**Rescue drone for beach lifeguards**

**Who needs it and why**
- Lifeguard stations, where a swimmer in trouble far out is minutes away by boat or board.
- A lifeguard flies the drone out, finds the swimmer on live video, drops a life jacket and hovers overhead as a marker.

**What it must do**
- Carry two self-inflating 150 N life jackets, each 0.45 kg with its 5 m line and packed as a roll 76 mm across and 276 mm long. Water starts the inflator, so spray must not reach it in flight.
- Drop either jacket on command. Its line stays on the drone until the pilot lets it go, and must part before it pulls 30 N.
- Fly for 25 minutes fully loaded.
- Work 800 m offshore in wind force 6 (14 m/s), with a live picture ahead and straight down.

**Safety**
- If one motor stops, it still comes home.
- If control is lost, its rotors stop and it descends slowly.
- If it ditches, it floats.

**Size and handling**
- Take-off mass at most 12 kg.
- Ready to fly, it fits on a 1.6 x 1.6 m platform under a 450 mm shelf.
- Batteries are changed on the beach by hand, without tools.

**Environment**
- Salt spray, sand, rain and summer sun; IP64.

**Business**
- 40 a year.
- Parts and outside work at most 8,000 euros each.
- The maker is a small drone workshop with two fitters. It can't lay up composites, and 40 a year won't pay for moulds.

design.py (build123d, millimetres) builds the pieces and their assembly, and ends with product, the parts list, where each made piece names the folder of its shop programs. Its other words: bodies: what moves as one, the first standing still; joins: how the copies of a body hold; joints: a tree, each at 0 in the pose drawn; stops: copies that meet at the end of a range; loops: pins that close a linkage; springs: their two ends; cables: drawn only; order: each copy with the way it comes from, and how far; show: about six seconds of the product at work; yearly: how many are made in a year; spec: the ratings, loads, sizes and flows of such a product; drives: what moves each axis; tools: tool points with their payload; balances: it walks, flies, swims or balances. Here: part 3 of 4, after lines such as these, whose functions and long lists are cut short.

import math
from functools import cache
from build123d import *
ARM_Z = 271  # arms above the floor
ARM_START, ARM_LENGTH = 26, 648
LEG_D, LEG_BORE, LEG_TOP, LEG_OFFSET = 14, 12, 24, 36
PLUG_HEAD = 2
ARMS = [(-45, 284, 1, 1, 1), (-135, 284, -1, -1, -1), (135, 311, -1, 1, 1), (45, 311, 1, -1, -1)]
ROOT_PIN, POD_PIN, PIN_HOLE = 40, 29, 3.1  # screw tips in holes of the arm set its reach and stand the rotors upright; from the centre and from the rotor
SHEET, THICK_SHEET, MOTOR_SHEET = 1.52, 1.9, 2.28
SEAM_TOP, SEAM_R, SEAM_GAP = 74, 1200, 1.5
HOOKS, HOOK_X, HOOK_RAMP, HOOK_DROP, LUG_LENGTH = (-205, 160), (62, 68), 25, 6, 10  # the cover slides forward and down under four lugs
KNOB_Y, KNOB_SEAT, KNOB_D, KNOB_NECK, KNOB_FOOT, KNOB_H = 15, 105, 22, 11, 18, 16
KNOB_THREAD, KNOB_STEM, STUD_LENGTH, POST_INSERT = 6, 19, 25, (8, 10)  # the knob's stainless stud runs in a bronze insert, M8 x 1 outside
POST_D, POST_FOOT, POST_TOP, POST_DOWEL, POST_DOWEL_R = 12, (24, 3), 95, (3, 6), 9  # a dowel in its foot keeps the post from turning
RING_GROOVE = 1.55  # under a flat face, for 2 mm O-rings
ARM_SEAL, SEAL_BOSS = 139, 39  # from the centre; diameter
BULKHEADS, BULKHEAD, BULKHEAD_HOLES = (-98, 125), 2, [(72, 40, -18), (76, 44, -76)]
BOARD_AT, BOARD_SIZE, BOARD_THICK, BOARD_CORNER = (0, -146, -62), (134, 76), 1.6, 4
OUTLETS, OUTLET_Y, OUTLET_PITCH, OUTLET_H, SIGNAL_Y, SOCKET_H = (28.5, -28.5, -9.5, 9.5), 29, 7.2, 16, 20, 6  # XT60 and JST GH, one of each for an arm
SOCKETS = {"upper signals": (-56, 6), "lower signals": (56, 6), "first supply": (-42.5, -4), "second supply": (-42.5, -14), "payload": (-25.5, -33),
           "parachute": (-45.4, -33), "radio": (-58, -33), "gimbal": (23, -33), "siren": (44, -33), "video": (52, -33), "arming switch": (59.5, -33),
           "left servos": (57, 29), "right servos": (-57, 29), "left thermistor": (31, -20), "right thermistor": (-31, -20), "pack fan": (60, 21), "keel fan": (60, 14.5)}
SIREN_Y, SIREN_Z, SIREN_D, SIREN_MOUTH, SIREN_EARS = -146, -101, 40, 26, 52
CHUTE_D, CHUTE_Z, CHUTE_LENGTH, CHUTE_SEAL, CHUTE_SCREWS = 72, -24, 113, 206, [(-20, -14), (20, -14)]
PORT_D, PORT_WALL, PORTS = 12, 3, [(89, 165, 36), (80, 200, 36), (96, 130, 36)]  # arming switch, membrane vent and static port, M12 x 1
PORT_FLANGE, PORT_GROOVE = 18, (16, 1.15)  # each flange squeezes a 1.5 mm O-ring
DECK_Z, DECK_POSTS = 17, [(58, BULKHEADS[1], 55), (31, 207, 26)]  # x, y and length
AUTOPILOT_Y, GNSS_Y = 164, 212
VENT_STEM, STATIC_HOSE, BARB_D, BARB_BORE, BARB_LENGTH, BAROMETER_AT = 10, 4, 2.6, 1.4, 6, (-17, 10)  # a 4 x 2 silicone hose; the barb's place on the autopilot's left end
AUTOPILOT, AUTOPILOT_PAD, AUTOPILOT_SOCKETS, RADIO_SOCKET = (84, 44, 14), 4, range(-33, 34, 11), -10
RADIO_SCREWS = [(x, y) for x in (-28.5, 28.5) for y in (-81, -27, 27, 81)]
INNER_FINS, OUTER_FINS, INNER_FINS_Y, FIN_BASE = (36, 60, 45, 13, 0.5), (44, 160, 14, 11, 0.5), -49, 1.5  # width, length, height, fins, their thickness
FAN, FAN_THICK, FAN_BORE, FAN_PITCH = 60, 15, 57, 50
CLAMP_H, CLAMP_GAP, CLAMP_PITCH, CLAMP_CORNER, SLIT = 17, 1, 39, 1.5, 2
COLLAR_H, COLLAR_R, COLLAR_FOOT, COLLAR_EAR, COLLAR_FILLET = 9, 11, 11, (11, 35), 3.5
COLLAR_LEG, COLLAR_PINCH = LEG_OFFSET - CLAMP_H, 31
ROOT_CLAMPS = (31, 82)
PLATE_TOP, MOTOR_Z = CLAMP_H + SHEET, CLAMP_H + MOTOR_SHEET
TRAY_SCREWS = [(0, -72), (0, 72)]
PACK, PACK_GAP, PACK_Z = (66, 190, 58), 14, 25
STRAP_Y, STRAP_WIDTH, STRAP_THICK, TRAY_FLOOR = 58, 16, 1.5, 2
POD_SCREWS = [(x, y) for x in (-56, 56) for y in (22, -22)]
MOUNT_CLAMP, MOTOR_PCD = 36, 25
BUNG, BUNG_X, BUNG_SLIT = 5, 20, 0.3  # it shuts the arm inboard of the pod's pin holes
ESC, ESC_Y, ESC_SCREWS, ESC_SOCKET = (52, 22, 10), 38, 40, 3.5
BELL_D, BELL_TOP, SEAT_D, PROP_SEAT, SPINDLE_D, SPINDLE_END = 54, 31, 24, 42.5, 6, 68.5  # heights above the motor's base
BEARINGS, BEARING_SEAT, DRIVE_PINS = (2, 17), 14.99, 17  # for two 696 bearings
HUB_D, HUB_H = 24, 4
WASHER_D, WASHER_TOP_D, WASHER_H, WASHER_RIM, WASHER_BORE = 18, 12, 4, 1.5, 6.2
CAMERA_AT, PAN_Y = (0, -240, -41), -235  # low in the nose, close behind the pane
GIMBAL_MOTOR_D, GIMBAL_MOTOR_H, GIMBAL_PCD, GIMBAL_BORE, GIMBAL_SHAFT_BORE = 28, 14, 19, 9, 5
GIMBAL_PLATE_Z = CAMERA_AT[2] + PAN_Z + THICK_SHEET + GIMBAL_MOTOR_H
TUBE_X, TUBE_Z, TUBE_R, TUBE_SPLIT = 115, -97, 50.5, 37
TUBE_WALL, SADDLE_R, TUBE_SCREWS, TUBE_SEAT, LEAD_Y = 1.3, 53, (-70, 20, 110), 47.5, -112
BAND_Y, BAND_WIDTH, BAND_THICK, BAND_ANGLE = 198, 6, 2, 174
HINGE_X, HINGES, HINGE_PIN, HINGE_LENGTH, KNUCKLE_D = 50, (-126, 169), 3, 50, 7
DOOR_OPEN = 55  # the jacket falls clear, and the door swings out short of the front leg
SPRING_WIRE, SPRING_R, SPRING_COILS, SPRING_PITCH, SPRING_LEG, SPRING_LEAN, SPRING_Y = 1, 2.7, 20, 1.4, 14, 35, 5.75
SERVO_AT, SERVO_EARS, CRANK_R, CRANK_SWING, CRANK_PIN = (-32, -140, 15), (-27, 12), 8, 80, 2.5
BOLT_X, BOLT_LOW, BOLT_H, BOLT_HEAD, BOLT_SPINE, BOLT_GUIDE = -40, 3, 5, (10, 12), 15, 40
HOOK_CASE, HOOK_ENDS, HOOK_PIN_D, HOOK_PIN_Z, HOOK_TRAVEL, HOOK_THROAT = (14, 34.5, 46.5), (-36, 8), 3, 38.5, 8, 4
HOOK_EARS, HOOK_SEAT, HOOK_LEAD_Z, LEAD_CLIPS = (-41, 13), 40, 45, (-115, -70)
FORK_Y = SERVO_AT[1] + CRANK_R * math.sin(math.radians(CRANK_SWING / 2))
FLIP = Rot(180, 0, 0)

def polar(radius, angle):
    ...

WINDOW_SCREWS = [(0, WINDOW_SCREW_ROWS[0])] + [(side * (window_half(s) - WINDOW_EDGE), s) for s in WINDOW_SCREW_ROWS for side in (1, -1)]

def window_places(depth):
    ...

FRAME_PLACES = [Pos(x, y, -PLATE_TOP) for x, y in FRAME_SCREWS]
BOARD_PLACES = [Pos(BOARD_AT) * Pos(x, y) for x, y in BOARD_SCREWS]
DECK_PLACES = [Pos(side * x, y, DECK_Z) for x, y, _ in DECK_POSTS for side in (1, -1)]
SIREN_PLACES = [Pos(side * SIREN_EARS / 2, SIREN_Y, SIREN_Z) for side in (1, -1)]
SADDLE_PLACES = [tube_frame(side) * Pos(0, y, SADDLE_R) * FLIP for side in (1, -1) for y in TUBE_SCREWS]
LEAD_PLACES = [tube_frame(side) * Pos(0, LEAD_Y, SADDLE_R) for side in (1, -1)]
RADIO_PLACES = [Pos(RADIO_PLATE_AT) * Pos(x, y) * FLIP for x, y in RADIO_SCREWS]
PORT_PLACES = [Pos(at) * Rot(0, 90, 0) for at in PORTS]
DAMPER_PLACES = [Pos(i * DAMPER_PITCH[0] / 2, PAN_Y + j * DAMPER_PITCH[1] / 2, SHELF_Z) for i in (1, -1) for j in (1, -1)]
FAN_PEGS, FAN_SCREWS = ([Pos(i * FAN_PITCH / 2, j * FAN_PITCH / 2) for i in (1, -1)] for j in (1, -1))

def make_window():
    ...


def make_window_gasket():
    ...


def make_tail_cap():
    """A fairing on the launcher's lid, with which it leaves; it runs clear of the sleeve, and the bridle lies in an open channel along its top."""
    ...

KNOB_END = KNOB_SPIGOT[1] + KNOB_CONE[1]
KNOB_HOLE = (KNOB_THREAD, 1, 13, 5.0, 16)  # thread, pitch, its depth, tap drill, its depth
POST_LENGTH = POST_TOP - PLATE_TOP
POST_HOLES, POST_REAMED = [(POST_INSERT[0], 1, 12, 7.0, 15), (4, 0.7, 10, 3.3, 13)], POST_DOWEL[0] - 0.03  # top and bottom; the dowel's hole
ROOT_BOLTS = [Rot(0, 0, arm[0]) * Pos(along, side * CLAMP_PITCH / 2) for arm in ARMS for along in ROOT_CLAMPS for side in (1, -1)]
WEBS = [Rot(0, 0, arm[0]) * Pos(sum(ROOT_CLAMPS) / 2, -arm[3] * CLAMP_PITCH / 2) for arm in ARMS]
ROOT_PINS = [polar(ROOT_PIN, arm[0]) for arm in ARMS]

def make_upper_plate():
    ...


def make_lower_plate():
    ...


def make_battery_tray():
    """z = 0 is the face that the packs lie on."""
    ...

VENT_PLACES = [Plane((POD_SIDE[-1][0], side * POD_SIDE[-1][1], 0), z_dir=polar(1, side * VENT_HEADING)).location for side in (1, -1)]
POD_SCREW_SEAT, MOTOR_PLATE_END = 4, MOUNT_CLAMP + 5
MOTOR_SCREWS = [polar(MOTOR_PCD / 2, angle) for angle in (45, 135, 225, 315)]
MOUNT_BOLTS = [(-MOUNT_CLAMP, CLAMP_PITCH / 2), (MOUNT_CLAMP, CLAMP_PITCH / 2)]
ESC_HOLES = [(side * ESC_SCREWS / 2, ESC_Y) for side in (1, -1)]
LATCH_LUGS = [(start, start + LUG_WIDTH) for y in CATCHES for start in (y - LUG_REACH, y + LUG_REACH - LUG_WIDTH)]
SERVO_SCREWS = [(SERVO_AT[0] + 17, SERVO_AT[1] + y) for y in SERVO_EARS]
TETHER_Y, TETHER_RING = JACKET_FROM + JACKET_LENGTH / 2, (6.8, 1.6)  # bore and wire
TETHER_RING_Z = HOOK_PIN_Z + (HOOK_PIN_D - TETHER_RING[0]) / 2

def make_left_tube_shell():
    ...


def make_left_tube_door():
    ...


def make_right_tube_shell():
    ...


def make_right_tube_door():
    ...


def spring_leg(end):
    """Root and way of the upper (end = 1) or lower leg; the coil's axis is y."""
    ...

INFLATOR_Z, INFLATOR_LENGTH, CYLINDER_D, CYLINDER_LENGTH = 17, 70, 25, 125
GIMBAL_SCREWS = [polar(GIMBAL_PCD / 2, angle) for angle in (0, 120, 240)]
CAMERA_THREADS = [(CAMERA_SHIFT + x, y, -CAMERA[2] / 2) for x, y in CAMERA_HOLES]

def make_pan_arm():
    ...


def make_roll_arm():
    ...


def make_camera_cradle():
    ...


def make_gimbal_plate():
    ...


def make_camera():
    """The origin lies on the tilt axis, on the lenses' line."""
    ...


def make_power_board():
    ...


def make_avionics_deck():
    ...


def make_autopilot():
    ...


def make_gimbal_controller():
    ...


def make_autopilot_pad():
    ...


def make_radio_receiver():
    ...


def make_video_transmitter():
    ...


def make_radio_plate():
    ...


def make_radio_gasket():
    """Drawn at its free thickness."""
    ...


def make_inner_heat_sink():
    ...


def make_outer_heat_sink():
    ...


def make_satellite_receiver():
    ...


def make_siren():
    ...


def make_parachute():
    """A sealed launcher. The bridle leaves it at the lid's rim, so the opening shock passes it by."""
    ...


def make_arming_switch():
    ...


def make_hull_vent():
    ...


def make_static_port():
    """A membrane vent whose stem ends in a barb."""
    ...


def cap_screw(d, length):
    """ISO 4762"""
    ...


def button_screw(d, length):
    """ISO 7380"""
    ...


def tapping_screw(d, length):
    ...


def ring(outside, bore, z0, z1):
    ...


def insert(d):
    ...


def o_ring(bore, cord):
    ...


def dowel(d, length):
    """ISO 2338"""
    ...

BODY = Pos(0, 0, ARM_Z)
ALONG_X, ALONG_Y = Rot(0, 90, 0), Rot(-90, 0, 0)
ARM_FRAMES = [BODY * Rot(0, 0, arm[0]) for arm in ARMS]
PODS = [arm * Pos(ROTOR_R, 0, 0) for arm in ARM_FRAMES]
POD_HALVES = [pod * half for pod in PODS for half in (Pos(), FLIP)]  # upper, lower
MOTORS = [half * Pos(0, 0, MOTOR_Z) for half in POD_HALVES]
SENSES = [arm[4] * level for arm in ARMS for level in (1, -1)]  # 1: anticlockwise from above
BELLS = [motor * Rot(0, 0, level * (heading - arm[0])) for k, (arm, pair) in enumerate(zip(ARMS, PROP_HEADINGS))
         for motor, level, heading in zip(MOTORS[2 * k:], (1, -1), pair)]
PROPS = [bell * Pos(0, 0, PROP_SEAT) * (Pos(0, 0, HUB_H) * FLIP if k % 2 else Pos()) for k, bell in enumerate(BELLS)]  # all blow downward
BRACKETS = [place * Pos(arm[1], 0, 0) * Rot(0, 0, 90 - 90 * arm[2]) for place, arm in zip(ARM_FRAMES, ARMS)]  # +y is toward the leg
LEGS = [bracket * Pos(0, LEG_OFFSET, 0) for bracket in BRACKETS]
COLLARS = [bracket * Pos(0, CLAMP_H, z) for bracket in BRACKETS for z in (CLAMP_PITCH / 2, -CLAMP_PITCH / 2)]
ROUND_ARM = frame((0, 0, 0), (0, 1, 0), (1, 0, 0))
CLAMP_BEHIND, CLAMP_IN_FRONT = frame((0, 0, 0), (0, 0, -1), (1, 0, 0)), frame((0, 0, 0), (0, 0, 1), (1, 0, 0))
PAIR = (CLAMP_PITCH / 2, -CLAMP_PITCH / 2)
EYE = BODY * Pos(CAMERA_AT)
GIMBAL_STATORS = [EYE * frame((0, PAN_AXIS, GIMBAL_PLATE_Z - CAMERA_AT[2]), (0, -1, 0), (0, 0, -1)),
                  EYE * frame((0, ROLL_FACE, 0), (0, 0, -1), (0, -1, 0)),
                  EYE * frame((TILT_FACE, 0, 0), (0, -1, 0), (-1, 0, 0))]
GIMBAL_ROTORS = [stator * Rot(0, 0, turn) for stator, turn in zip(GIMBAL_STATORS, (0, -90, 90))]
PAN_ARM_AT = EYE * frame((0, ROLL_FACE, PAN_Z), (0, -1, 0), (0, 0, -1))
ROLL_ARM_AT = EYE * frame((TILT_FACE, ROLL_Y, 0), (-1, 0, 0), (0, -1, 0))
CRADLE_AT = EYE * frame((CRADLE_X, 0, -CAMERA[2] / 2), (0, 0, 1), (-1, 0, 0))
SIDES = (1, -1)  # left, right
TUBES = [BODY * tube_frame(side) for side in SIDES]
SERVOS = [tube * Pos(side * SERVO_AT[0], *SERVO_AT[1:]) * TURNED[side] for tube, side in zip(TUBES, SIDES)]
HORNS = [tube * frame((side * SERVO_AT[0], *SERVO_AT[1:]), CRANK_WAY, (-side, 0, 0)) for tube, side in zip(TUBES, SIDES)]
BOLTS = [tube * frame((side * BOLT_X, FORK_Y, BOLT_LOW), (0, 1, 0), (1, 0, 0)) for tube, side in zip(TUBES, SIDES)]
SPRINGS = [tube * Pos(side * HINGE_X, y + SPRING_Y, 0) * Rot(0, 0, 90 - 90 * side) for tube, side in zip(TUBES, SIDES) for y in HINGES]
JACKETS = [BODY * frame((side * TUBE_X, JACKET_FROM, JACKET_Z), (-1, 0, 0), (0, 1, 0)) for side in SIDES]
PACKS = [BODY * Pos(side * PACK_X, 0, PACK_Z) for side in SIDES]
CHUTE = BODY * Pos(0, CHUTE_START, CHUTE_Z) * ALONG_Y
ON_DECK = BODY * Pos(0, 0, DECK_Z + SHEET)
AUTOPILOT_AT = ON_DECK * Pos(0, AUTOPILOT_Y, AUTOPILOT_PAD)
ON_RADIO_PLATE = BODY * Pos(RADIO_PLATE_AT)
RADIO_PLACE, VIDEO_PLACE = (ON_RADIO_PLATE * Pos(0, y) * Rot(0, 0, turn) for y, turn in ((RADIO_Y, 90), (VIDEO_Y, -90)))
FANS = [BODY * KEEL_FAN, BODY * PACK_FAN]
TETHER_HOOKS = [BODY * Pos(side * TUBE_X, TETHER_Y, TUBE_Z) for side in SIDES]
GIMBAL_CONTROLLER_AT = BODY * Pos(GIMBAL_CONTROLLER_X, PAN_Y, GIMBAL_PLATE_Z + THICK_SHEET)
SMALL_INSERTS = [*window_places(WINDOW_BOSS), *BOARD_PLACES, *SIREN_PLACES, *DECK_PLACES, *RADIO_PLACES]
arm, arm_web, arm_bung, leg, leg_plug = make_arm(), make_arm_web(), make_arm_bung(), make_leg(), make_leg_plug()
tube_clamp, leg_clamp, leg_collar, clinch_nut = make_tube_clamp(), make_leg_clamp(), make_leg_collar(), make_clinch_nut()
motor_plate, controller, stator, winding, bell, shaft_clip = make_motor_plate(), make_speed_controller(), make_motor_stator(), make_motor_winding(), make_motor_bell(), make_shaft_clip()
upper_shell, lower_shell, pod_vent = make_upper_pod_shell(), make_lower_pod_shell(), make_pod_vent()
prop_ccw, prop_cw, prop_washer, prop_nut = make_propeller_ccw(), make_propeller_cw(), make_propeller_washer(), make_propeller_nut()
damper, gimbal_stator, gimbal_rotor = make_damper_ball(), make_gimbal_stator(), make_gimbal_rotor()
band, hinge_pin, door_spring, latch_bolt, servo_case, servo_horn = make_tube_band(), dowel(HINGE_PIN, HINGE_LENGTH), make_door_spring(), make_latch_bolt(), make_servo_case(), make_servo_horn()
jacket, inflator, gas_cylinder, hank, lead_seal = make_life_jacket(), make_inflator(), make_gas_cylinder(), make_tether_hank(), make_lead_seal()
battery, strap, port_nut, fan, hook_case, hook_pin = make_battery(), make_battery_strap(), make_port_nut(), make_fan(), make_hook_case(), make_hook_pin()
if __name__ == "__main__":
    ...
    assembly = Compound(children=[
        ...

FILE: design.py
        BODY * Pos(0, KNOB_Y, POST_TOP) * ring(POST_INSERT[0], KNOB_THREAD, -POST_INSERT[1], 0),  # Post insert-1
        BODY * Pos(0, KNOB_Y - POST_DOWEL_R, PLATE_TOP + POST_FOOT[1] - POST_DOWEL[1]) * dowel(*POST_DOWEL),  # Post dowel-1
        BODY * Pos(0, KNOB_Y, CLAMP_H) * FLIP * button_screw(4, 10),  # Post screw-1
        BODY * make_window(),  # Window-1
        BODY * make_window_gasket(),  # Window gasket-1
        *[BODY * place * button_screw(3, 6) for place in window_places(0)],  # Window screw
        *[BODY * place * insert(3) for place in SMALL_INSERTS],  # Small insert
        *[BODY * place * insert(4) for place in [*FRAME_PLACES, *[saddle * Pos(0, 0, -0.1) for saddle in SADDLE_PLACES]]],  # Large insert
        BODY * make_tail_cap(),  # Tail cap-1
        BODY * Pos(0, CHUTE_SEAL, CHUTE_Z) * ALONG_Y * o_ring(71, 3),  # Tail seal-1
        CHUTE * make_parachute(),  # Parachute-1
        *[CHUTE * Pos(x, -z, -BULKHEAD) * FLIP * button_screw(4, 10) for x, z in CHUTE_SCREWS],  # Parachute screw
        BODY * Pos(0, SIREN_Y, SIREN_Z) * make_siren(),  # Siren-1
        BODY * Pos(0, SIREN_Y, SIREN_Z - RING_GROOVE / 2) * o_ring(30, 2),  # Siren seal-1

        *[BODY * place * Pos(0, 0, 3) * button_screw(3, 8) for place in SIREN_PLACES],  # Siren screw
        BODY * PORT_PLACES[0] * make_arming_switch(),  # Arming switch-1
        BODY * PORT_PLACES[1] * make_hull_vent(),  # Hull vent-1
        BODY * PORT_PLACES[2] * make_static_port(),  # Static port-1
        *[BODY * place * Pos(0, 0, -PORT_GROOVE[1] / 2) * o_ring(PORT_D, 1.5) for place in PORT_PLACES],  # Port seal
        *[BODY * place * Pos(0, 0, -PORT_WALL) * FLIP * port_nut for place in PORT_PLACES],  # Port nut
        BODY * Pos(BOARD_AT) * make_power_board(),  # Power board-1
        *[BODY * place * Pos(0, 0, BOARD_THICK) * button_screw(3, 6) for place in BOARD_PLACES],  # Board screw
        BODY * Pos(0, 0, -PLATE_TOP) * make_lower_plate(),  # Lower plate-1
        BODY * Pos(0, 0, CLAMP_H) * make_upper_plate(),  # Upper plate-1
        *[BODY * place * Pos(0, 0, SHEET) * button_screw(4, 8) for place in FRAME_PLACES],  # Frame screw
        *[place * Pos(along, 0, 0) * Rot(90 - 90 * row[3], 0, 0) * ROUND_ARM * tube_clamp for place, row in zip(ARM_FRAMES, ARMS) for along in ROOT_CLAMPS],  # Tube clamp
        *[pod * Pos(x, 0, 0) * ROUND_ARM * tube_clamp for pod in PODS for x in (-MOUNT_CLAMP, MOUNT_CLAMP)],  # Tube clamp
        *[BODY * place * Rot(90, 0, 0) * arm_web for place in WEBS],  # Arm web
        *[BODY * place * Pos(0, 0, PLATE_TOP) * cap_screw(3, 40) for place in ROOT_BOLTS],  # Root bolt
        *[BODY * place * Pos(0, 0, -PLATE_TOP) * FLIP * clinch_nut for place in ROOT_BOLTS],  # Clinch nut
        *[motor * Pos(x, y) * clinch_nut for motor in MOTORS for x, y in MOUNT_BOLTS],  # Clinch nut
        *[BODY * Pos(x, y, CLAMP_H) * FLIP * clinch_nut for x, y in TRAY_SCREWS + ROOT_PINS],  # Clinch nut
        *[half * Pos(POD_PIN, 0, CLAMP_H) * FLIP * clinch_nut for half in POD_HALVES],  # Clinch nut
        *[BODY * Pos(x, y, PLATE_TOP) * button_screw(3, 6) for x, y in ROOT_PINS],  # Locating screw
        *[motor * Pos(POD_PIN, 0) * button_screw(3, 6) for motor in MOTORS],  # Locating screw
        BODY * Pos(0, 0, DECK_Z) * make_avionics_deck(),  # Avionics deck-1
        *[BODY * place * Pos(0, 0, SHEET) * button_screw(3, 6) for place in DECK_PLACES],  # Deck screw
        ON_DECK * Pos(0, AUTOPILOT_Y) * make_autopilot_pad(),  # Autopilot pad-1
        AUTOPILOT_AT * make_autopilot(),  # Autopilot-1
        ON_DECK * Pos(0, GNSS_Y) * make_satellite_receiver(),  # Satellite receiver-1
        ON_RADIO_PLATE * Pos(0, 0, -SHEET) * make_radio_plate(),  # Radio plate-1
        ON_RADIO_PLATE * make_radio_gasket(),  # Radio gasket-1
        *[BODY * place * Pos(0, 0, SHEET) * button_screw(3, 6) for place in RADIO_PLACES],  # Radio screw
        RADIO_PLACE * make_radio_receiver(),  # Radio receiver-1
        VIDEO_PLACE * make_video_transmitter(),  # Video transmitter-1
        ON_RADIO_PLATE * Pos(0, INNER_FINS_Y) * make_inner_heat_sink(),  # Inner heat sink-1
        ON_RADIO_PLATE * Pos(0, 0, -SHEET) * FLIP * make_outer_heat_sink(),  # Outer heat sink-1
        *[place * fan for place in FANS],  # Fan
        *[place * hole * Pos(0, 0, FAN_THICK) * tapping_screw(2.9, 22) for place in FANS for hole in FAN_SCREWS],  # Fan screw
        BODY * Pos(0, 0, PACK_Z) * make_battery_tray(),  # Battery tray-1
        *[BODY * Pos(x, y, PACK_Z) * button_screw(3, 10) for x, y in TRAY_SCREWS],  # Tray screw
        *[place * battery for place in PACKS],  # Battery
        *[BODY * Pos(0, y, PACK_Z) * strap for y in (-STRAP_Y, STRAP_Y)],  # Battery strap
        *[place * Pos(ARM_START, 0, 0) * ROUND_ARM * arm for place in ARM_FRAMES],  # Arm
        *[place * Pos(ARM_SEAL, 0, 0) * ALONG_X * o_ring(29.5, 3) for place in ARM_FRAMES],  # Arm seal
        *[pod * Pos(BUNG_X, 0, 0) * ROUND_ARM * arm_bung for pod in PODS],  # Arm bung
        *[bracket * Pos(x, 0, 0) * half * leg_clamp for bracket in BRACKETS for x in PAIR for half in (CLAMP_BEHIND, CLAMP_IN_FRONT)],  # Leg clamp
        *[place * leg_collar for place in COLLARS],  # Leg collar
        *[place * Pos(x, -2 * CLAMP_H, 0) * Rot(90, 0, 0) * cap_screw(3, 40) for place in COLLARS for x in PAIR],  # Bracket bolt
        *[place * Pos(COLLAR_EAR[0] / 2, COLLAR_PINCH, 0) * ALONG_X * cap_screw(3, 10) for place in COLLARS],  # Pinch screw
        *[place * Pos(0, 0, PLUG_HEAD - ARM_Z) * leg for place in LEGS],  # Leg
        *[place * end * leg_plug for place in LEGS for end in (Pos(0, 0, LEG_TOP), Pos(0, 0, PLUG_HEAD - ARM_Z) * FLIP)],  # Leg plug
        *[half * Pos(0, 0, CLAMP_H) * motor_plate for half in POD_HALVES],  # Motor plate
        *[motor * Pos(x, -y) * cap_screw(3, 40) for motor in MOTORS for x, y in MOUNT_BOLTS],  # Mount bolt
        *[motor * stator for motor in MOTORS],  # Motor stator
        *[motor * winding for motor in MOTORS],  # Motor winding
        *[place * bell for place in BELLS],  # Motor bell
        *[motor * Pos(0, 0, z) * ring(15, 9, 0, 5) for motor in MOTORS for z in BEARINGS],  # Bearing outer ring
        *[motor * Pos(0, 0, z) * ring(8.9, 6, 0, 5) for motor in MOTORS for z in BEARINGS],  # Bearing inner ring
        *[place * Pos(0, 0, BEARINGS[0] - 0.72) * shaft_clip for place in BELLS],  # Shaft clip
        *[motor * Pos(x, y, -MOTOR_SHEET) * FLIP * button_screw(3, 6) for motor in MOTORS for x, y in MOTOR_SCREWS],  # Motor screw
        *[half * Pos(0, ESC_Y, CLAMP_H) * controller for half in POD_HALVES],  # Speed controller
        *[motor * Pos(x, y) * button_screw(3, 6) for motor in MOTORS for x, y in ESC_HOLES],  # Controller screw
        *[pod * upper_shell for pod in PODS],  # Upper pod shell
        *[pod * FLIP * lower_shell for pod in PODS],  # Lower pod shell
        *[pod * Pos(x, y, POD_SCREW_SEAT) * tapping_screw(2.9, 13) for pod in PODS for x, y in POD_SCREWS],  # Pod screw
        *[pod * place * pod_vent for pod in PODS for place in VENT_PLACES],  # Pod vent
        *[place * prop_ccw for place, sense in zip(PROPS, SENSES) if sense > 0],  # Propeller CCW
        *[place * prop_cw for place, sense in zip(PROPS, SENSES) if sense < 0],  # Propeller CW
        *[place * Pos(0, 0, PROP_SEAT + HUB_H) * prop_washer for place in BELLS],  # Propeller washer
        *[place * Pos(0, 0, PROP_SEAT + HUB_H + WASHER_H) * prop_nut for place in BELLS],  # Propeller nut
        *[BODY * place * damper for place in DAMPER_PLACES],  # Damper ball
        BODY * Pos(0, PAN_Y, GIMBAL_PLATE_Z) * make_gimbal_plate(),  # Gimbal plate-1
        GIMBAL_CONTROLLER_AT * make_gimbal_controller(),  # Gimbal controller-1
        *[place * gimbal_stator for place in GIMBAL_STATORS],  # Gimbal stator
        *[place * gimbal_rotor for place in GIMBAL_ROTORS],  # Gimbal rotor
        PAN_ARM_AT * make_pan_arm(),  # Pan arm-1
        ROLL_ARM_AT * make_roll_arm(),  # Roll arm-1
        CRADLE_AT * make_camera_cradle(),  # Camera cradle-1
        EYE * make_camera(),  # Camera-1
        *[place * Pos(x, y, -THICK_SHEET) * FLIP * button_screw(2.5, 5) for place in GIMBAL_STATORS for x, y in GIMBAL_SCREWS],  # Stator screw
        *[place * Pos(x, y, GIMBAL_MOTOR_H + THICK_SHEET) * button_screw(2.5, 5) for place in GIMBAL_ROTORS for x, y in GIMBAL_SCREWS],  # Rotor screw
        *[EYE * Pos(x, y, z - THICK_SHEET) * FLIP * button_screw(2.5, 5) for x, y, z in CAMERA_THREADS],  # Camera screw
        TUBES[0] * make_left_tube_shell(),  # Left tube shell-1
        TUBES[1] * make_right_tube_shell(),  # Right tube shell-1
        TUBES[0] * make_left_tube_door(),  # Left tube door-1
        TUBES[1] * make_right_tube_door(),  # Right tube door-1
        *[tube * Pos(0, BAND_Y, 0) * half * band for tube in TUBES for half in (Pos(), FLIP)],  # Tube band
        *[tube * Pos(0, y, TUBE_SEAT) * FLIP * button_screw(4, 12) for tube in TUBES for y in TUBE_SCREWS],  # Tube screw
        *[BODY * place * lead_seal for place in LEAD_PLACES],  # Lead seal
        *[tube * Pos(side * HINGE_X, y - HINGE_LENGTH / 2, 0) * ALONG_Y * hinge_pin for tube, side in zip(TUBES, SIDES) for y in HINGES],  # Hinge pin
        *[place * door_spring for place in SPRINGS],  # Door spring
        *[place * latch_bolt for place in BOLTS],  # Latch bolt
        *[place * servo_case for place in SERVOS],  # Servo case
        *[place * servo_horn for place in HORNS],  # Servo horn
        *[tube * Pos(side * x, y, SERVO_AT[2] - 1) * FLIP * tapping_screw(2.2, 9.5) for tube, side in zip(TUBES, SIDES) for x, y in SERVO_SCREWS],  # Servo screw
        *[place * jacket for place in JACKETS],  # Life jacket
        *[place * Pos(0, INFLATOR_Z, 32) * inflator for place in JACKETS],  # Inflator
        *[place * Pos(0, INFLATOR_Z, 32 + INFLATOR_LENGTH) * gas_cylinder for place in JACKETS],  # Gas cylinder
        *[place * Pos(0, INFLATOR_Z + CYLINDER_D / 2, 32 + INFLATOR_LENGTH) * hank for place in JACKETS],  # Tether hank
        *[place * Pos(0, 0, TETHER_RING_Z) * ALONG_Y * o_ring(*TETHER_RING) for place in TETHER_HOOKS],  # Tether ring
        *[place * hook_case for place in TETHER_HOOKS],  # Hook case
        *[place * hook_pin for place in TETHER_HOOKS],  # Hook pin
        *[place * Pos(0, y, HOOK_SEAT - 2) * FLIP * tapping_screw(2.2, 9.5) for place in TETHER_HOOKS for y in HOOK_EARS],  # Hook screw
    ])


# ================================================================ the product
RED, BLACK_ANODISED, STEEL, BLACK_STEEL = "#e01a1e paint", "black anodised", "stainless steel", "black stainless steel"
NYLON, ALLOY, FRAME_ALLOY, BENDING_ALLOY = "PA12", "aluminium 6061-T6", "aluminium 7075-T6", "aluminium 5052-H32"
MOTOR = "brushless outrunner motor 54 x 31 with coated windings, 340 rpm/V, 22.2 V 650 W"
GIMBAL_MOTOR = "brushless gimbal motor 2206 with encoder and driver, 12 V 4 W"
SERVO = "sealed slim servo with horn, 6 V 9 W, 0.9 N m, metal gears"
RELEASE_HOOK = "sealed servo payload release with a sliding pin, 6 V 2 W, 20 N at the pin, for 5 kg"
JACKET = "self-inflating life jacket 150 N with tether, inflator and 33 g gas cylinder"


def made(name, material, finish, **more):
    return {name: {"folder": name.lower().replace(" ", "_"), "material": material, "finish": finish, **more}}


def bought(name, what, finish=None, **more):
    return {name: {"bought": what, **({"finish": finish} if finish else {}), **more}}


def thread(d, pitch, start, end, male=False):
    return {"male": male, "d": d, "pitch": pitch, "from": list(start), "to": list(end)}


PIECES = {
    **made("Hull", NYLON, RED),
    **made("Cover", NYLON, RED),
    **made("Knob", ALLOY, BLACK_ANODISED, threads=[thread(*KNOB_HOLE[:2], (0, 0, -KNOB_END), (0, 0, KNOB_HOLE[2] - KNOB_END))]),
    **made("Cover post", ALLOY, "aluminium", threads=[thread(*POST_HOLES[0][:2], (0, 0, POST_LENGTH), (0, 0, POST_LENGTH - POST_HOLES[0][2]))]),
    **made("Window", "PC", "dark grey clear"),
    **made("Window gasket", "foam", "black rubber"),
    **made("Tail cap", NYLON, RED),
    **made("Power board", "FR4", "green"),
    **made("Lower plate", FRAME_ALLOY, BLACK_ANODISED),
    **made("Upper plate", FRAME_ALLOY, BLACK_ANODISED),
    **made("Arm web", ALLOY, BLACK_ANODISED),
    **made("Avionics deck", ALLOY, BLACK_ANODISED),
    **made("Tube clamp", ALLOY, BLACK_ANODISED),
    **made("Leg clamp", ALLOY, BLACK_ANODISED),
    **made("Leg collar", ALLOY, BLACK_ANODISED),
    **made("Autopilot pad", "foam", "grey foam"),
    **made("Battery tray", NYLON, "dark grey plastic"),
    **made("Arm bung", "silicone", "grey rubber"),
    **made("Motor plate", ALLOY, BLACK_ANODISED),
    **made("Upper pod shell", NYLON, RED),
    **made("Lower pod shell", NYLON, RED),
    **made("Propeller washer", ALLOY, "aluminium"),
    **made("Gimbal plate", BENDING_ALLOY, BLACK_ANODISED),
    **made("Pan arm", BENDING_ALLOY, BLACK_ANODISED),
    **made("Roll arm", BENDING_ALLOY, BLACK_ANODISED),
    **made("Camera cradle", BENDING_ALLOY, BLACK_ANODISED),
    **made("Left tube shell", NYLON, RED),
    **made("Right tube shell", NYLON, RED),
    **made("Left tube door", NYLON, RED),
    **made("Right tube door", NYLON, RED),
    **made("Tube band", "rubber EPDM", "black rubber"),
    **made("Door spring", "stainless spring steel 301", STEEL),
    **made("Latch bolt", "stainless steel 316", STEEL),
    **made("Radio plate", ALLOY, BLACK_ANODISED),
    **made("Radio gasket", "foam", "black rubber"),
    **bought("Hatch gasket", "hollow EPDM sponge cord 4 x 2.6 with a slip coat, joined to a ring", "black rubber", material="foam", grams=5),
    **bought("Arm", "roll-wrapped carbon fibre tube 30 x 28, cut, chamfered and drilled", "#23262a plastic", material="carbon fibre", grams=91),
    **bought("Leg", "roll-wrapped carbon fibre tube 14 x 12", "#17181a plastic", material="carbon fibre", grams=19),
    **bought("Leg plug", "barbed rubber end plug for 14 mm tube", "black rubber", material="rubber EPDM", grams=1.5),
    **bought("Pod vent", "rubber grommet for a 6 mm hole", "black rubber", material="rubber EPDM", grams=0.2),
    **bought("Lead seal", "split cable seal 10 x 3", "grey rubber", material="silicone", grams=0.5),
    **bought("Motor stator", MOTOR, "dark grey paint", material=ALLOY, grams=72, threads=[thread(3, 0.5, (x, y, 0), (x, y, 5)) for x, y in MOTOR_SCREWS]),
    **bought("Motor winding", MOTOR, "copper", material="copper", grams=34),
    **bought("Motor bell", MOTOR, "#2a2c30 paint", material=ALLOY, grams=56, threads=[thread(SPINDLE_D, 1, (0, 0, PROP_SEAT + HUB_H), (0, 0, SPINDLE_END), True)]),
    # the motors stand open to the spray: their bearings are stainless and sealed on both sides (2RS), their clips stainless
    **bought("Bearing outer ring", "BEARING 696", STEEL),
    **bought("Bearing inner ring", "BEARING 696", STEEL),
    **bought("Shaft clip", "DIN6799 5", STEEL),
    **bought("Speed controller", "potted brushless speed controller 40 A, 22.2 V, with sealed sockets, brake and adjustable current limit", "dark grey paint", material=ALLOY, grams=28,
             threads=[thread(3, 0.5, (x, 0, 0), (x, 0, -6)) for x, _ in ESC_HOLES]),
    **bought("Propeller CCW", "carbon propeller 19 x 6.5 inch, anticlockwise", "#33353b plastic", material="carbon fibre", grams=36),
    **bought("Propeller CW", "carbon propeller 19 x 6.5 inch, clockwise", "#33353b plastic", material="carbon fibre", grams=36),
    **bought("Propeller nut", "ISO7040 M6", STEEL),
    **bought("Battery", "lithium battery pack 6S 22.2 V 15 Ah with protection, 100 A fuse, 10k thermistor on a lead and anti-spark XT90 plug", "#2b4f8c plastic", material="PVC", grams=1500),
    **bought("Battery strap", "hook-and-loop battery strap 16 x 500", "black fabric", material="fabric", grams=7),
    **bought("Autopilot", "autopilot with inertial sensors, barometer with a hose barb and two supply inlets, 5 V 2.5 W", "#d9731a plastic", material="ABS", grams=38),
    **bought("Radio receiver", "control and telemetry radio 868 MHz with a supervised kill contact, 5 V 1 W", "black plastic", material="ABS", grams=18),
    **bought("Video transmitter", "HD video transmitter 5.8 GHz, 12 V 6 W", "aluminium", material=ALLOY, grams=36),
    **bought("Satellite receiver", "GNSS receiver with compass, 5 V 1 W", "black plastic", material="ABS", grams=32),
    **bought("Siren", "sealed piezo siren 12 V 3 W, 110 dB", "black plastic", material="ABS", grams=30),
    **bought("Parachute", "drone parachute for 12 kg in its sealed launcher, with bridle, trigger, arm and fire inputs, ready output, supervised kill contact and a reserve charged from 5 V",
             "#d8d8d2 plastic", material="PC", grams=350,
             threads=[thread(4, 0.7, (x, -z, 0), (x, -z, 9)) for x, z in CHUTE_SCREWS]),
    **bought("Arming switch", "sealed latching push switch M12, IP67, 5 V 0.1 A", "black plastic", material="PA6", grams=5, threads=[thread(PORT_D, 1, (0, 0, 0), (0, 0, -12), True)]),
    **bought("Hull vent", "membrane vent M12, IP67", "black plastic", material="PA6", grams=2, threads=[thread(PORT_D, 1, (0, 0, 0), (0, 0, -VENT_STEM), True)]),
    **bought("Static port", "membrane vent M12 with a hose barb, IP67", "black plastic", material="PA6", grams=2, threads=[thread(PORT_D, 1, (0, 0, 0), (0, 0, -VENT_STEM), True)]),
    **bought("Port nut", "ISO4035 M12x1", STEEL),
    **bought("Gimbal stator", GIMBAL_MOTOR, "dark grey paint", material=ALLOY, grams=20, threads=[thread(2.5, 0.45, (x, y, 0), (x, y, 4.5)) for x, y in GIMBAL_SCREWS]),
    **bought("Gimbal rotor", GIMBAL_MOTOR, BLACK_ANODISED, material=ALLOY, grams=13,
             threads=[thread(2.5, 0.45, (x, y, GIMBAL_MOTOR_H), (x, y, GIMBAL_MOTOR_H - 4.2)) for x, y in GIMBAL_SCREWS]),
    **bought("Gimbal controller", "three-axis gimbal controller with serial port, 12 V 1 W", "black plastic", material="ABS", grams=10),
    **bought("Camera", "HD daylight camera with zoom and wide-angle lenses and inertial sensor, 12 V 4 W", "#2a2c30 plastic", material=ALLOY, grams=95,
             threads=[thread(2.5, 0.45, (x, y, z), (x, y, z + 4.5)) for x, y, z in CAMERA_THREADS]),
    **bought("Damper ball", "hollow silicone gimbal damper ball 14 x 12 for 7.5 mm holes, 0.6 N/mm, for 70 g", "grey rubber", material="silicone", grams=1.3),
    **bought("Fan", "axial fan 60 x 60 x 15 with finger guards, 12 V 2 W", "black plastic", material="PBT-GF30", grams=30),
    **bought("Inner heat sink", "skived aluminium heat sink 36 x 60 x 45", "aluminium", material="aluminium 6063-T6", grams=55),
    **bought("Outer heat sink", "skived aluminium heat sink 44 x 160 x 14, anodised", BLACK_ANODISED, material="aluminium 6063-T6", grams=58),
    **bought("Hook case", RELEASE_HOOK, "black plastic", material="PA6-GF30", grams=13),
    **bought("Hook pin", RELEASE_HOOK, STEEL, material="stainless steel 316", grams=1),
    **bought("Servo case", SERVO, "#7a1f2b paint", material=ALLOY, grams=25),
    **bought("Servo horn", SERVO, "aluminium", material=ALLOY, grams=2),
    **bought("Life jacket", JACKET, "#5e1018 fabric", material="fabric", grams=247),
    **bought("Tether hank", JACKET, "yellow fabric", material="fabric", grams=8),
    **bought("Inflator", JACKET, "black plastic", material="PA6", grams=55),
    **bought("Gas cylinder", JACKET, "zinc steel", material="steel", grams=140),
    **bought("Tether ring", "breakaway ring 10 x 1.6, opens at 25 N", "white plastic", material="acetal (POM)", grams=0.1),
    **bought("Knob seal", "ORING 11x2"),
    **bought("Arm seal", "ORING 29.5x3"),
    **bought("Tail seal", "ORING 71x3"),
    **bought("Port seal", "ORING 12x1.5"),
    **bought("Siren seal", "ORING 30x2"),
    **bought("Small insert", "INSERT M3x4"),
    **bought("Large insert", "INSERT M4x6"),
    **bought("Clinch nut", "CLINCH M3", STEEL),  # hardened stainless, for the hard centre plates
    **bought("Hinge pin", "ISO2338 3x50", STEEL),
    **bought("Post dowel", "ISO2338 3x6", STEEL),
    **bought("Knob stud", "ISO4026 M6x25", STEEL),
    **bought("Post insert", "bronze thread insert M6, M8 x 1 outside, 10 long", "bronze", material="phosphor bronze", grams=2,
             threads=[thread(d, 1, (0, 0, 0), (0, 0, -POST_INSERT[1]), male) for d, male in ((POST_INSERT[0], True), (KNOB_THREAD, False))]),
    # every machine screw has a nylon locking patch
    **bought("Window screw", "ISO7380 M3x6", BLACK_STEEL),
    **{name: {"bought": size, "finish": STEEL} for size, names in {
        "ISO4762 M3x40": ["Root bolt", "Mount bolt", "Bracket bolt"],
        "ISO4762 M3x10": ["Pinch screw"],
        "ISO7380 M2.5x5": ["Stator screw", "Rotor screw", "Camera screw"],
        "ISO7380 M3x6": ["Motor screw", "Controller screw", "Board screw", "Deck screw", "Radio screw", "Locating screw"],
        "ISO7380 M3x8": ["Siren screw"],
        "ISO7380 M3x10": ["Tray screw"],
        "ISO7380 M4x8": ["Frame screw"],
        "ISO7380 M4x10": ["Post screw", "Parachute screw"],
        "ISO7380 M4x12": ["Tube screw"],
        "TAPPING 2.9x13": ["Pod screw"],
        "TAPPING 2.9x22": ["Fan screw"],
        "TAPPING 2.2x9.5": ["Servo screw", "Hook screw"],
    }.items() for name in names},
}


def copies(name, count, first=1):
    return [f"{name}-{k}" for k in range(first, first + count)]


def nth(name, k, each=1, skip=0):
    """The copies that belong to the k-th arm, motor or side (from 0), where each has so many."""
    return copies(name, each, skip + k * each + 1)


def at(place, *point):
    return [round(v, 3) for v in (place * Pos(*point)).position]


def way(place, *direction):
    return [round(v, 5) for v in (place * Pos(*direction)).position - place.position]


UP, DOWN, FORWARD, BACK, LEFT, RIGHT = (0, 0, 1), (0, 0, -1), (0, -1, 0), (0, 1, 0), (1, 0, 0), (-1, 0, 0)
ROTORS = [f"{corner} {level} rotor" for corner in ("front left", "front right", "rear right", "rear left") for level in ("upper", "lower")]
PROP_NAMES = [f"Propeller {'CCW' if sense > 0 else 'CW'}-{SENSES[:k + 1].count(sense)}" for k, sense in enumerate(SENSES)]
SIDE_NAMES = ("left", "right")
SHELLS, DOORS = [f"{s.title()} tube shell-1" for s in SIDE_NAMES], [f"{s.title()} tube door-1" for s in SIDE_NAMES]
GIMBAL_AXES = {"pan": ("frame", (-20, 20), "Pan arm-1"), "roll": ("pan", (-30, 30), "Roll arm-1"), "tilt": ("roll", (-90, 30), "Camera cradle-1")}
BOLT_TRAVEL = 2 * (FORK_Y - SERVO_AT[1])
TETHER_LENGTH, JACKET_DROP, CAST_OFF = 5000, 115, 40
TETHER_Z = TUBE_Z + TETHER_RING_Z - TETHER_RING[0] / 2 - TETHER_RING[1]
COVER_WAY = (0, *polar(1, HOOK_RAMP))
ON_THE_DECK = ["Autopilot pad-1", "Satellite receiver-1"]
ON_THE_PLATE = ["Radio gasket-1", "Radio receiver-1", "Video transmitter-1", "Inner heat sink-1"]
ROOT_NUTS, MOUNT_NUTS, ROOT_CLAMP_COUNT = len(ROOT_BOLTS), 2 * len(MOTORS), len(ROOT_CLAMPS) * len(ARMS)
UPPER_NUTS = copies("Clinch nut", len(TRAY_SCREWS + ROOT_PINS), ROOT_NUTS + MOUNT_NUTS + 1)
POD_PIN_NUTS = copies("Clinch nut", len(MOTORS), ROOT_NUTS + MOUNT_NUTS + len(UPPER_NUTS) + 1)


def jacket_parts(k):
    return nth("Life jacket", k) + nth("Inflator", k) + nth("Gas cylinder", k) + nth("Tether hank", k)


BODIES = {"frame": ["Hull-1"], "cover": ["Cover-1", "Knob seal-1"], "knob": ["Knob-1", "Knob stud-1"]}
JOINTS = [
    {"name": "knob", "type": "screw", "on": "frame", "moves": "knob", "at": at(BODY, 0, KNOB_Y, KNOB_SEAT), "axis": UP, "pitch": 1, "range": [0, 360 * KNOB_STEM], "comes_out": True},
    # the knob locks the cover; once that is out, a hand slides the cover back off its lugs and lifts it away
    {"name": "cover", "type": "slide", "on": "frame", "moves": "cover", "at": at(BODY, 0, KNOB_Y, SEAM_TOP), "axis": COVER_WAY, "range": [0, 300], "comes_out": True,
     "after": {"knob": 360 * KNOB_STEM}, "holds_by": "hand"},
]
DRIVES, LOOPS, STOPS, DOOR_SPRINGS = [], [], [], []
# The rotors hover at 3,600 rpm and 0.38 N m; at the peak torque, which the controllers' current limit sets, they turn 4,850 rpm and lift 190 N.
for k, name in enumerate(ROTORS):
    BODIES[name] = [*nth("Motor bell", k), *nth("Bearing inner ring", k, 2), *nth("Shaft clip", k), PROP_NAMES[k], *nth("Propeller washer", k), *nth("Propeller nut", k)]
    JOINTS.append({"name": name, "type": "hinge", "on": "frame", "moves": name, "at": at(MOTORS[k], 0, 0, sum(BEARINGS) / 2 + 2.5), "axis": [0, 0, SENSES[k]]})
    DRIVES.append({"joint": name, "by": nth("Motor stator", k) + nth("Motor bell", k), "rated": 0.5, "peak": 0.7, "speed": 5800 * 6})
for k, (name, (on, limits, bracket)) in enumerate(GIMBAL_AXES.items()):
    carried = nth("Gimbal stator", k + 1) + nth("Stator screw", k + 1, 3) if k < 2 else ["Camera-1", *copies("Camera screw", 2)]
    BODIES[name] = [*nth("Gimbal rotor", k), bracket, *nth("Rotor screw", k, 3), *carried]
    JOINTS.append({"name": name, "type": "hinge", "on": on, "moves": name, "at": at(GIMBAL_STATORS[k], 0, 0, 5), "axis": way(GIMBAL_STATORS[k], *UP), "range": limits})
    DRIVES.append({"joint": name, "by": nth("Gimbal stator", k) + nth("Gimbal rotor", k), "rated": 0.02, "peak": 0.03, "speed": 120})  # the peak takes the motor's 4 W

for k, (name, side, tube) in enumerate(zip(SIDE_NAMES, SIDES, TUBES)):
    release, bolt, door, jacket, hook, tether = (f"{name} {part}" for part in ("release", "bolt", "door", "jacket", "hook", "tether"))
    BODIES.update({release: nth("Servo horn", k), bolt: nth("Latch bolt", k), door: [DOORS[k], f"Tube band-{2 * k + 2}"], jacket: jacket_parts(k),
                   hook: nth("Hook pin", k), tether: nth("Tether ring", k)})
    JOINTS += [
        {"name": release, "type": "hinge", "on": "frame", "moves": release, "at": at(HORNS[k], 0, 0, -3), "axis": way(tube, *RIGHT), "range": [0, CRANK_SWING]},
        {"name": bolt, "type": "slide", "on": "frame", "moves": bolt, "at": at(BOLTS[k], sum(LATCH_LUGS[0]) / 2 - FORK_Y, BOLT_H / 2, 0), "axis": FORWARD, "range": [0, BOLT_TRAVEL]},
        {"name": door, "type": "hinge", "on": "frame", "moves": door, "at": at(tube, side * HINGE_X, HINGES[0], 0), "axis": [0, -side, 0], "range": [0, DOOR_OPEN],
         "after": {release: CRANK_SWING}, "holds_by": [*nth("Latch bolt", k), DOORS[k]]},
        # The pilot casts the line off by drawing the hook's pin, and ring and line stay with the jacket. The ring is the overload link: it opens by itself at 25 N.
        {"name": hook, "type": "slide", "on": "frame", "moves": hook, "at": at(TETHER_HOOKS[k], 0, -HOOK_THROAT, HOOK_PIN_Z), "axis": FORWARD, "range": [0, HOOK_TRAVEL]},
        {"name": tether, "type": "slide", "on": "frame", "moves": tether, "at": at(TETHER_HOOKS[k], 0, 0, TETHER_RING_Z), "axis": DOWN, "range": [0, JACKET_DROP], "comes_out": True,
         "after": {release: CRANK_SWING, door: DOOR_OPEN, hook: HOOK_TRAVEL}, "lifted": True, "holds_by": nth("Hook pin", k) + nth("Tether ring", k)},
        # The jacket falls freely from a hover under the tether's length, so it floats before the line is taut, and can be towed to the swimmer.
        {"name": jacket, "type": "cord", "on": tether, "moves": jacket, "at": at(BODY, side * TUBE_X, TETHER_Y, TETHER_Z), "axis": DOWN, "range": [0, TETHER_LENGTH],
         "after": {release: CRANK_SWING, door: DOOR_OPEN}, "lifted": True, "holds_by": [*nth("Life jacket", k), DOORS[k]]},
    ]
    DRIVES.append({"joint": release, "by": nth("Servo case", k) + nth("Servo horn", k), "rated": 0.5, "peak": 0.9, "speed": 400})
    DRIVES.append({"joint": hook, "by": nth("Hook case", k) + nth("Hook pin", k), "rated": 10, "peak": 20, "speed": 30})
    LOOPS.append({"between": [bolt, release], "type": "slot", "at": at(HORNS[k], CRANK_R, 0, SERVO_AT[0] - BOLT_X), "axis": way(tube, *RIGHT), "along": way(tube, *UP)})
    STOPS.append({"joint": door, "at": DOOR_OPEN, "between": [DOORS[k], SHELLS[k]]})
    for n in (2 * k, 2 * k + 1):
        tips = [at(SPRINGS[n], *(root + leg_way * SPRING_LEG)) for root, leg_way in map(spring_leg, (1, -1))]
        DOOR_SPRINGS.append({"copy": f"Door spring-{n + 1}", "from": ["frame", tips[0]], "to": [door, tips[1]]})

JOINS = [
    # the inserts are knurled and set with heat
    *[[name, "Hull-1", "press"] for name in [*copies("Small insert", len(SMALL_INSERTS)), *copies("Large insert", len(FRAME_PLACES + SADDLE_PLACES))]],
    *[[name, "Hull-1", "press"] for name in copies("Lead seal", 2)],
    ["Tail cap-1", "Parachute-1", "glue"],
    ["Post dowel-1", "Cover post-1", "press"],
    # stud and insert are set in high-strength locking compound, good for over 3 N m, which also keeps the salt out of their seats
    ["Knob stud-1", "Knob-1", "glue"],
    ["Post insert-1", "Cover post-1", "glue"],
    *[[name, plate, "snap"] for name in copies("Damper ball", len(DAMPER_PLACES)) for plate in ("Hull-1", "Gimbal plate-1")],
    ["Hatch gasket-1", "Hull-1", "glue"],
    # the pad and the radio plate's gasket are self-adhesive; the small units sit on double-sided tape, which under the radios conducts heat
    ["Autopilot-1", "Autopilot pad-1", "glue"],
    ["Gimbal controller-1", "Gimbal plate-1", "glue"],
    *[[name, "Avionics deck-1", "glue"] for name in ON_THE_DECK],
    *[[name, "Radio plate-1", "glue"] for name in [*ON_THE_PLATE, "Outer heat sink-1"]],  # the heat sinks with heat-conducting epoxy
    *[[name, "Lower plate-1", "press"] for name in copies("Clinch nut", ROOT_NUTS)],
    *[[name, "Upper plate-1", "press"] for name in UPPER_NUTS],
    # each strap goes through its buckle and closes with hook and loop
    *[[strap, name, "tie"] for strap in copies("Battery strap", 2) for name in (*copies("Battery", 2), "Battery tray-1")],
]
for k in range(len(ARMS)):
    JOINS += [[name, f"Arm-{k + 1}", "clamp"] for name in nth("Tube clamp", k, 2) + nth("Tube clamp", k, 2, ROOT_CLAMP_COUNT) + nth("Leg clamp", k, 4)]
    JOINS += [[f"Arm bung-{k + 1}", f"Arm-{k + 1}", "press"]]
    JOINS += [[name, f"Leg-{k + 1}", "clamp"] for name in nth("Leg collar", k, 2)]
    JOINS += [[name, f"Leg-{k + 1}", "press"] for name in nth("Leg plug", k, 2)]
for k in range(len(MOTORS)):
    JOINS += [[name, f"Motor plate-{k + 1}", "press"] for name in [*nth("Clinch nut", k, 2, ROOT_NUTS), POD_PIN_NUTS[k]]]
    JOINS += [[name, f"Motor stator-{k + 1}", "press"] for name in nth("Bearing outer ring", k, 2)]
    # the shaft slides in, so no force goes through the balls; shoulder and clip carry the thrust, and anaerobic retaining compound keeps the rings from creeping
    JOINS += [[name, f"Motor bell-{k + 1}", "glue"] for name in nth("Bearing inner ring", k, 2)]
for k in range(len(SIDES)):
    JOINS += [[band, half, "glue"] for band, half in zip(nth("Tube band", k, 2), (SHELLS[k], DOORS[k]))]
    JOINS += [[name, SHELLS[k], "glue"] for name in nth("Hinge pin", k, 2)]  # at one end, so that a drift takes it out


# ---------------------------------------------------------------- order of assembly
def put(names, direction=None, travel=30, place=BODY, **more):
    names = [names] if isinstance(names, str) else names
    return {"put": names, **({"from": way(place, *direction), "travel": travel} if direction else {}), **more}


def built_aside(name, steps, *how, **more):
    return [{"group": name, "steps": steps}, put("@" + name, *how, **more)]


def motor_steps(k):
    """The motor is bought whole; these steps are its own maker's"""
    motor = MOTORS[k]
    return [
        put(nth("Motor stator", k) + nth("Motor winding", k)),
        put([f"Bearing outer ring-{2 * k + 1}", f"Bearing inner ring-{2 * k + 1}"], DOWN, 15, motor),
        put([f"Bearing outer ring-{2 * k + 2}", f"Bearing inner ring-{2 * k + 2}"], UP, 15, motor),
        put(nth("Motor bell", k), UP, 35, motor),
        put(nth("Shaft clip", k), path=[way(BELLS[k], -2, 0, 0), way(motor, 0, 0, -10)]),
    ]


def drive_steps(k):
    motor = MOTORS[k]
    return [
        put(nth("Motor plate", k)),
        put(nth("Clinch nut", k, 2, ROOT_NUTS), UP, 10, motor),
        put(POD_PIN_NUTS[k], DOWN, 10, motor),
        put(nth("Locating screw", k, 1, len(ROOT_PINS)), UP, 15, motor),
        *built_aside(f"motor {k + 1}", motor_steps(k), UP, 20, motor),
        put(nth("Motor screw", k, 4), DOWN, 15, motor),
        put(nth("Speed controller", k), DOWN, 20, motor),
        put(nth("Controller screw", k, 2), UP, 45, motor),
    ]


def arm_steps(k):
    arm, bracket = ARM_FRAMES[k], BRACKETS[k]
    steps = [
        put(nth("Arm", k), LEFT, 200, arm),
        put(nth("Locating screw", k), UP, 120),
        put(nth("Arm bung", k), LEFT, 35, arm),  # round the harness, which is drawn through the arm with its plugs on
        put(nth("Leg clamp", k, 4)[::2], BACK, 30, bracket),
        put(nth("Leg clamp", k, 4)[1::2], FORWARD, 30, bracket),
        put(nth("Leg collar", k, 2), BACK, 20, bracket),
        put(nth("Bracket bolt", k, 4), FORWARD, 45, bracket),
        put(nth("Leg", k), UP, 300),
        put(nth("Pinch screw", k, 2), LEFT, 35, bracket),
        put(f"Leg plug-{2 * k + 1}", UP, 15),
        put(f"Leg plug-{2 * k + 2}", DOWN, 15),
        put(nth("Tube clamp", k, 2, ROOT_CLAMP_COUNT), LEFT, 90, arm),
    ]
    for n in (2 * k, 2 * k + 1):
        steps += built_aside(f"drive {n + 1}", drive_steps(n), UP, 40, MOTORS[n])
    return steps + [
        *[put(nth("Mount bolt", n, 2), UP, 75, MOTORS[n]) for n in (2 * k, 2 * k + 1)],
        put(nth("Lower pod shell", k), DOWN, 100),
        put(nth("Pod vent", k, 2), UP, 90),
        put(nth("Upper pod shell", k), UP, 100),
        put(nth("Pod screw", k, 4), UP, 60),
    ]


def gimbal_steps():
    steps = [put("Gimbal plate-1"), put("Gimbal controller-1", UP, 10)]
    for k, (motor, (_, _, bracket)) in enumerate(zip(GIMBAL_STATORS, GIMBAL_AXES.values())):
        steps += [put(nth("Gimbal stator", k) + nth("Gimbal rotor", k), UP, 80, motor), put(nth("Stator screw", k, 3), DOWN, 30, motor),
                  put(bracket, UP, 90, motor), put(nth("Rotor screw", k, 3), UP, 90, motor)]
    return steps + [put("Camera-1", FORWARD, 50), put(copies("Camera screw", 2), DOWN, 15)]


def tube_steps(k):
    tube, side = TUBES[k], SIDES[k]
    shell = [
        put(SHELLS[k]),
        put(f"Tube band-{2 * k + 1}", UP, 60, tube),
        put(nth("Latch bolt", k), path=[[0, -16, 0], way(tube, 0, 0, -4.5), way(tube, side * 6, 0, 0), way(tube, 0, 0, -40)]),
        put(nth("Servo case", k) + nth("Servo horn", k), DOWN, 40, tube),
        put(nth("Servo screw", k, 2), DOWN, 40, tube),
        put(nth("Hook case", k) + nth("Hook pin", k), DOWN, 90),
        put(nth("Hook screw", k, 2), DOWN, 90),
    ]
    door = [put(DOORS[k]), put(f"Tube band-{2 * k + 2}", DOWN, 60, tube)]
    return [
        *built_aside(f"{SIDE_NAMES[k]} tube", shell, DOWN, 60, tube),
        put(nth("Tube screw", k, 3), DOWN, 80, tube),
        put(nth("Door spring", k, 2), DOWN, 30, tube),
        put(nth("Tether ring", k), DOWN, 90, aside={f"Hook pin-{k + 1}": [0, -HOOK_TRAVEL, 0]}),
        put(jacket_parts(k), DOWN, 100),
        *built_aside(f"{SIDE_NAMES[k]} door", door, DOWN, 70, tube, aside={name: [0, -BOLT_TRAVEL, 0] for name in nth("Latch bolt", k) + nth("Servo horn", k)}),
        *[put(pin, end, 90) for pin, end in zip(nth("Hinge pin", k, 2), (FORWARD, BACK))],
    ]


POST_STEPS = [put("Cover post-1"), put("Post insert-1", UP, 15), put("Post dowel-1", DOWN, 10)]
FRAME_STEPS = [
    put("Lower plate-1"),
    put(copies("Clinch nut", ROOT_NUTS), DOWN, 10),
    put(copies("Tube clamp", ROOT_CLAMP_COUNT), UP, 10),
    put(copies("Arm web", len(WEBS)), UP, 40),
    *built_aside("upper plate", [put("Upper plate-1"), put(UPPER_NUTS, DOWN, 10), *built_aside("post", POST_STEPS, UP, 10), put("Post screw-1", DOWN, 15)], UP, 15),
    put(copies("Root bolt", ROOT_NUTS), UP, 120),  # left slack until the arms are in
]
DECK_STEPS = [put("Avionics deck-1"), put(ON_THE_DECK, UP, 10), put("Autopilot-1", UP, 70)]
ORDER = [
    put("Hull-1"),
    *[put(f"Small insert-{k + 1}", UP, 30, place) for k, place in enumerate(window_places(0))],
    put(copies("Small insert", len(SMALL_INSERTS))[len(WINDOW_SCREWS):-len(RADIO_PLACES)] + copies("Large insert", 4), UP, 200),
    put(copies("Small insert", len(SMALL_INSERTS))[-len(RADIO_PLACES):], DOWN, 30),
    *[put(nth("Large insert", k, 3, 4) + nth("Lead seal", k), DOWN, 70, tube) for k, tube in enumerate(TUBES)],
    *[put(nth("Arm seal", k), LEFT, 80, arm) for k, arm in enumerate(ARM_FRAMES)],
    put(copies("Port seal", len(PORTS)), LEFT, 40),
    put(["Arming switch-1", "Hull vent-1", "Static port-1"], LEFT, 70),
    put(copies("Port nut", len(PORTS)), path=[[-45, 0, 0], [0, 0, 80]]),
    put("Tail seal-1", BACK, 100),
    put("Fan-1", path=[[0, 10, 0], [0, 0, 200]]),
    put(nth("Fan screw", 0, len(FAN_SCREWS)), path=[[0, 30, 0], [0, 0, 200]]),
    *built_aside("frame", FRAME_STEPS, UP, 170),
    put(copies("Frame screw", 4), UP, 130),
    *[step for k in range(len(ARMS)) for step in arm_steps(k)],
    # all that follows goes in and comes out with frame and arms in place
    put("Parachute-1", BACK, 190),
    put(copies("Parachute screw", 2), path=[[0, -35, 0], [0, 0, 130]]),
    put("Tail cap-1", BACK, 70),
    put("Siren seal-1", UP, 200),
    put("Siren-1", UP, 200),
    put(copies("Siren screw", 2), UP, 200),
    put("Power board-1", UP, 200),
    put(copies("Board screw", 4), UP, 200),
    *built_aside("deck", DECK_STEPS, UP, 120),
    put(copies("Deck screw", 4), UP, 120),
    *built_aside("radios", [put("Radio plate-1"), put(ON_THE_PLATE, UP, 10), put("Outer heat sink-1", DOWN, 10)], DOWN, 90),
    put(copies("Radio screw", len(RADIO_SCREWS)), DOWN, 30),
    put(copies("Damper ball", len(DAMPER_PLACES)), UP, 90),
    *built_aside("gimbal", gimbal_steps(), path=[[0, 0, 15], [0, 14, 0], [0, 0, 160]]),
    put("Window gasket-1", (0, -0.8, -0.6), 40),
    put("Window-1", (0, -0.8, -0.6), 40),
    *[put(f"Window screw-{k + 1}", UP, 20, place) for k, place in enumerate(window_places(0))],
    *[step for k in range(len(SIDES)) for step in tube_steps(k)],
    *built_aside("tray", [put("Battery tray-1"), put("Fan-2", BACK, 20), put(nth("Fan screw", 1, len(FAN_SCREWS)), BACK, 30)], UP, 100),
    put(copies("Tray screw", 2), UP, 100),
    put(copies("Battery", 2), UP, 100),
    put(copies("Battery strap", 2), in_place="wound"),
    put("Hatch gasket-1", UP, 80),
    put("Cover-1", path=[[60 * v for v in COVER_WAY], [0, 0, 80]]),
    put("Knob seal-1", UP, 10),
    *built_aside("knob", [put("Knob-1"), put("Knob stud-1", DOWN, 20)], UP, 30),
    *[put(names[level::2], direction, 40) for level, direction in enumerate((UP, DOWN)) for names in (PROP_NAMES, copies("Propeller washer", 8), copies("Propeller nut", 8))],
]


# ---------------------------------------------------------------- electrics
# Rails
#   22.2 V  two fused 6S packs in parallel, 65 A in hover, 180 A peak: 10 AWG leads, two keyed XT90 inlets, the power board's shunts, four XT60 outlets
#   12 V    converter U2, 3 A: gimbal controller, motors and camera, video transmitter, siren, both fans
#   6 V     converter U3, 3 A: both release servos, and after them both tether hooks; the 5 A fuse F1 feeds U2 and U3 alone
#   5 V     twice: fuse F2 and converter U4, fuse F3 and converter U5, 2 A each, with a lead each to the autopilot (and through it the satellite receiver)
#           through two diodes either feeds the parachute's reserve and the 3.3 V regulators of the two stop channels
#           U5 feeds the radio through the fuse F4; if either fails, U4 carries the flight and the autopilot flies home on the lost link
# Loads and inputs
#   8 rotor motors: a 40 A controller each, set to limit its motor to 26 A (0.7 N m), which is 22 A from the packs and 176 A in all
#     one harness through each arm, plugged at the board and at both controllers: two 14 AWG pairs and two signal pairs; three plugged 14 AWG phase leads to each motor
#   3 gimbal motors with encoders and drivers of their own, and the camera with its inertial sensor: one bus lead from the gimbal controller, with a loop at each axis
#     the controller closes the three loops, and takes pan, roll, tilt and camera commands over a serial pair from the autopilot, through the board
#   2 release servos and 2 tether hooks: the autopilot's outputs, through the payload lead, the board's servo sockets and the lead seals
#   siren: the board's transistor Q1; current and voltage sensing: the board's U1 and divider, to the autopilot by the first supply lead
#   barometer: a silicone hose from the static port, pushed over a barb at each end
#   2 fans: the board's fan sockets; 2 pack thermistors: to the autopilot by the second supply lead; it warns the pilot at 50 C and flies home at 55 C
#   parachute: one lead with charge, ground, LIVE, FIRE, READY and its kill loop; it is safe while disarmed, and the autopilot won't take off without READY
# Stops, none of which needs the autopilot
#   the upper rotors' signals pass one gate on the board and the lower rotors' another, each with its own lead; without signals the controllers cut the drive and brake
#   only the arming switch arms the gates; from take-off to landing the autopilot holds them armed, so a contact that opens in flight stops nothing
#   the kill contacts of radio and parachute shut both gates; each loop carries a resting current, which the autopilot reads and reports if it fails
#   the pilot's kill also fires the parachute, as can the autopilot or its own trigger; it shuts its contact first and fires between rotors that stand
# Each jacketed lead is drawn as one cable, and plugs and cable ties are left out
def cable(d, colour, *points):
    """Each point: frame, place in it, direction, and the body if that isn't the frame."""
    return {"d": d, "finish": f"{colour} rubber", "through": [[(*body, "frame")[0], at(place, *point), way(place, *Vector(direction).normalized())] for place, point, direction, *body in points]}


def cores(d, colours, *points):
    """Two or three cores, laid together along one way."""
    whole, laid, count = cable(d, "black", *points), [], len(colours)
    for k, colour in enumerate(colours):
        across, over = polar(0.51 * d / math.sin(math.pi / count), 360 * k / count)
        side, through = Vector(LEFT), []
        for body, point, direction in whole["through"]:
            third = Vector(direction).cross(side).normalized()
            side = third.cross(Vector(direction))
            through.append([body, [round(v, 3) for v in Vector(point) + side * across + third * over], direction])
        laid.append({"d": d, "finish": f"{colour} rubber", "through": through})
    return laid


BOARD = BODY * Pos(BOARD_AT) * Pos(0, 0, BOARD_THICK)


def socket(name):
    return BOARD, (*SOCKETS[name], SOCKET_H), UP


def to_autopilot(k):
    return AUTOPILOT_AT, (AUTOPILOT_SOCKETS[k], 0, AUTOPILOT[2] - 2), DOWN


def to_radio(place, unit, offset, side):
    """From beside the radio plate, over and down into a socket."""
    y = at(place, RADIO_SOCKET + offset, 0, 0)[1]
    return (BODY, (side * 24, y - 6, -64), (-side, 0.8, -0.8)), (place, (RADIO_SOCKET + offset, 0, unit[2] - 2), DOWN)
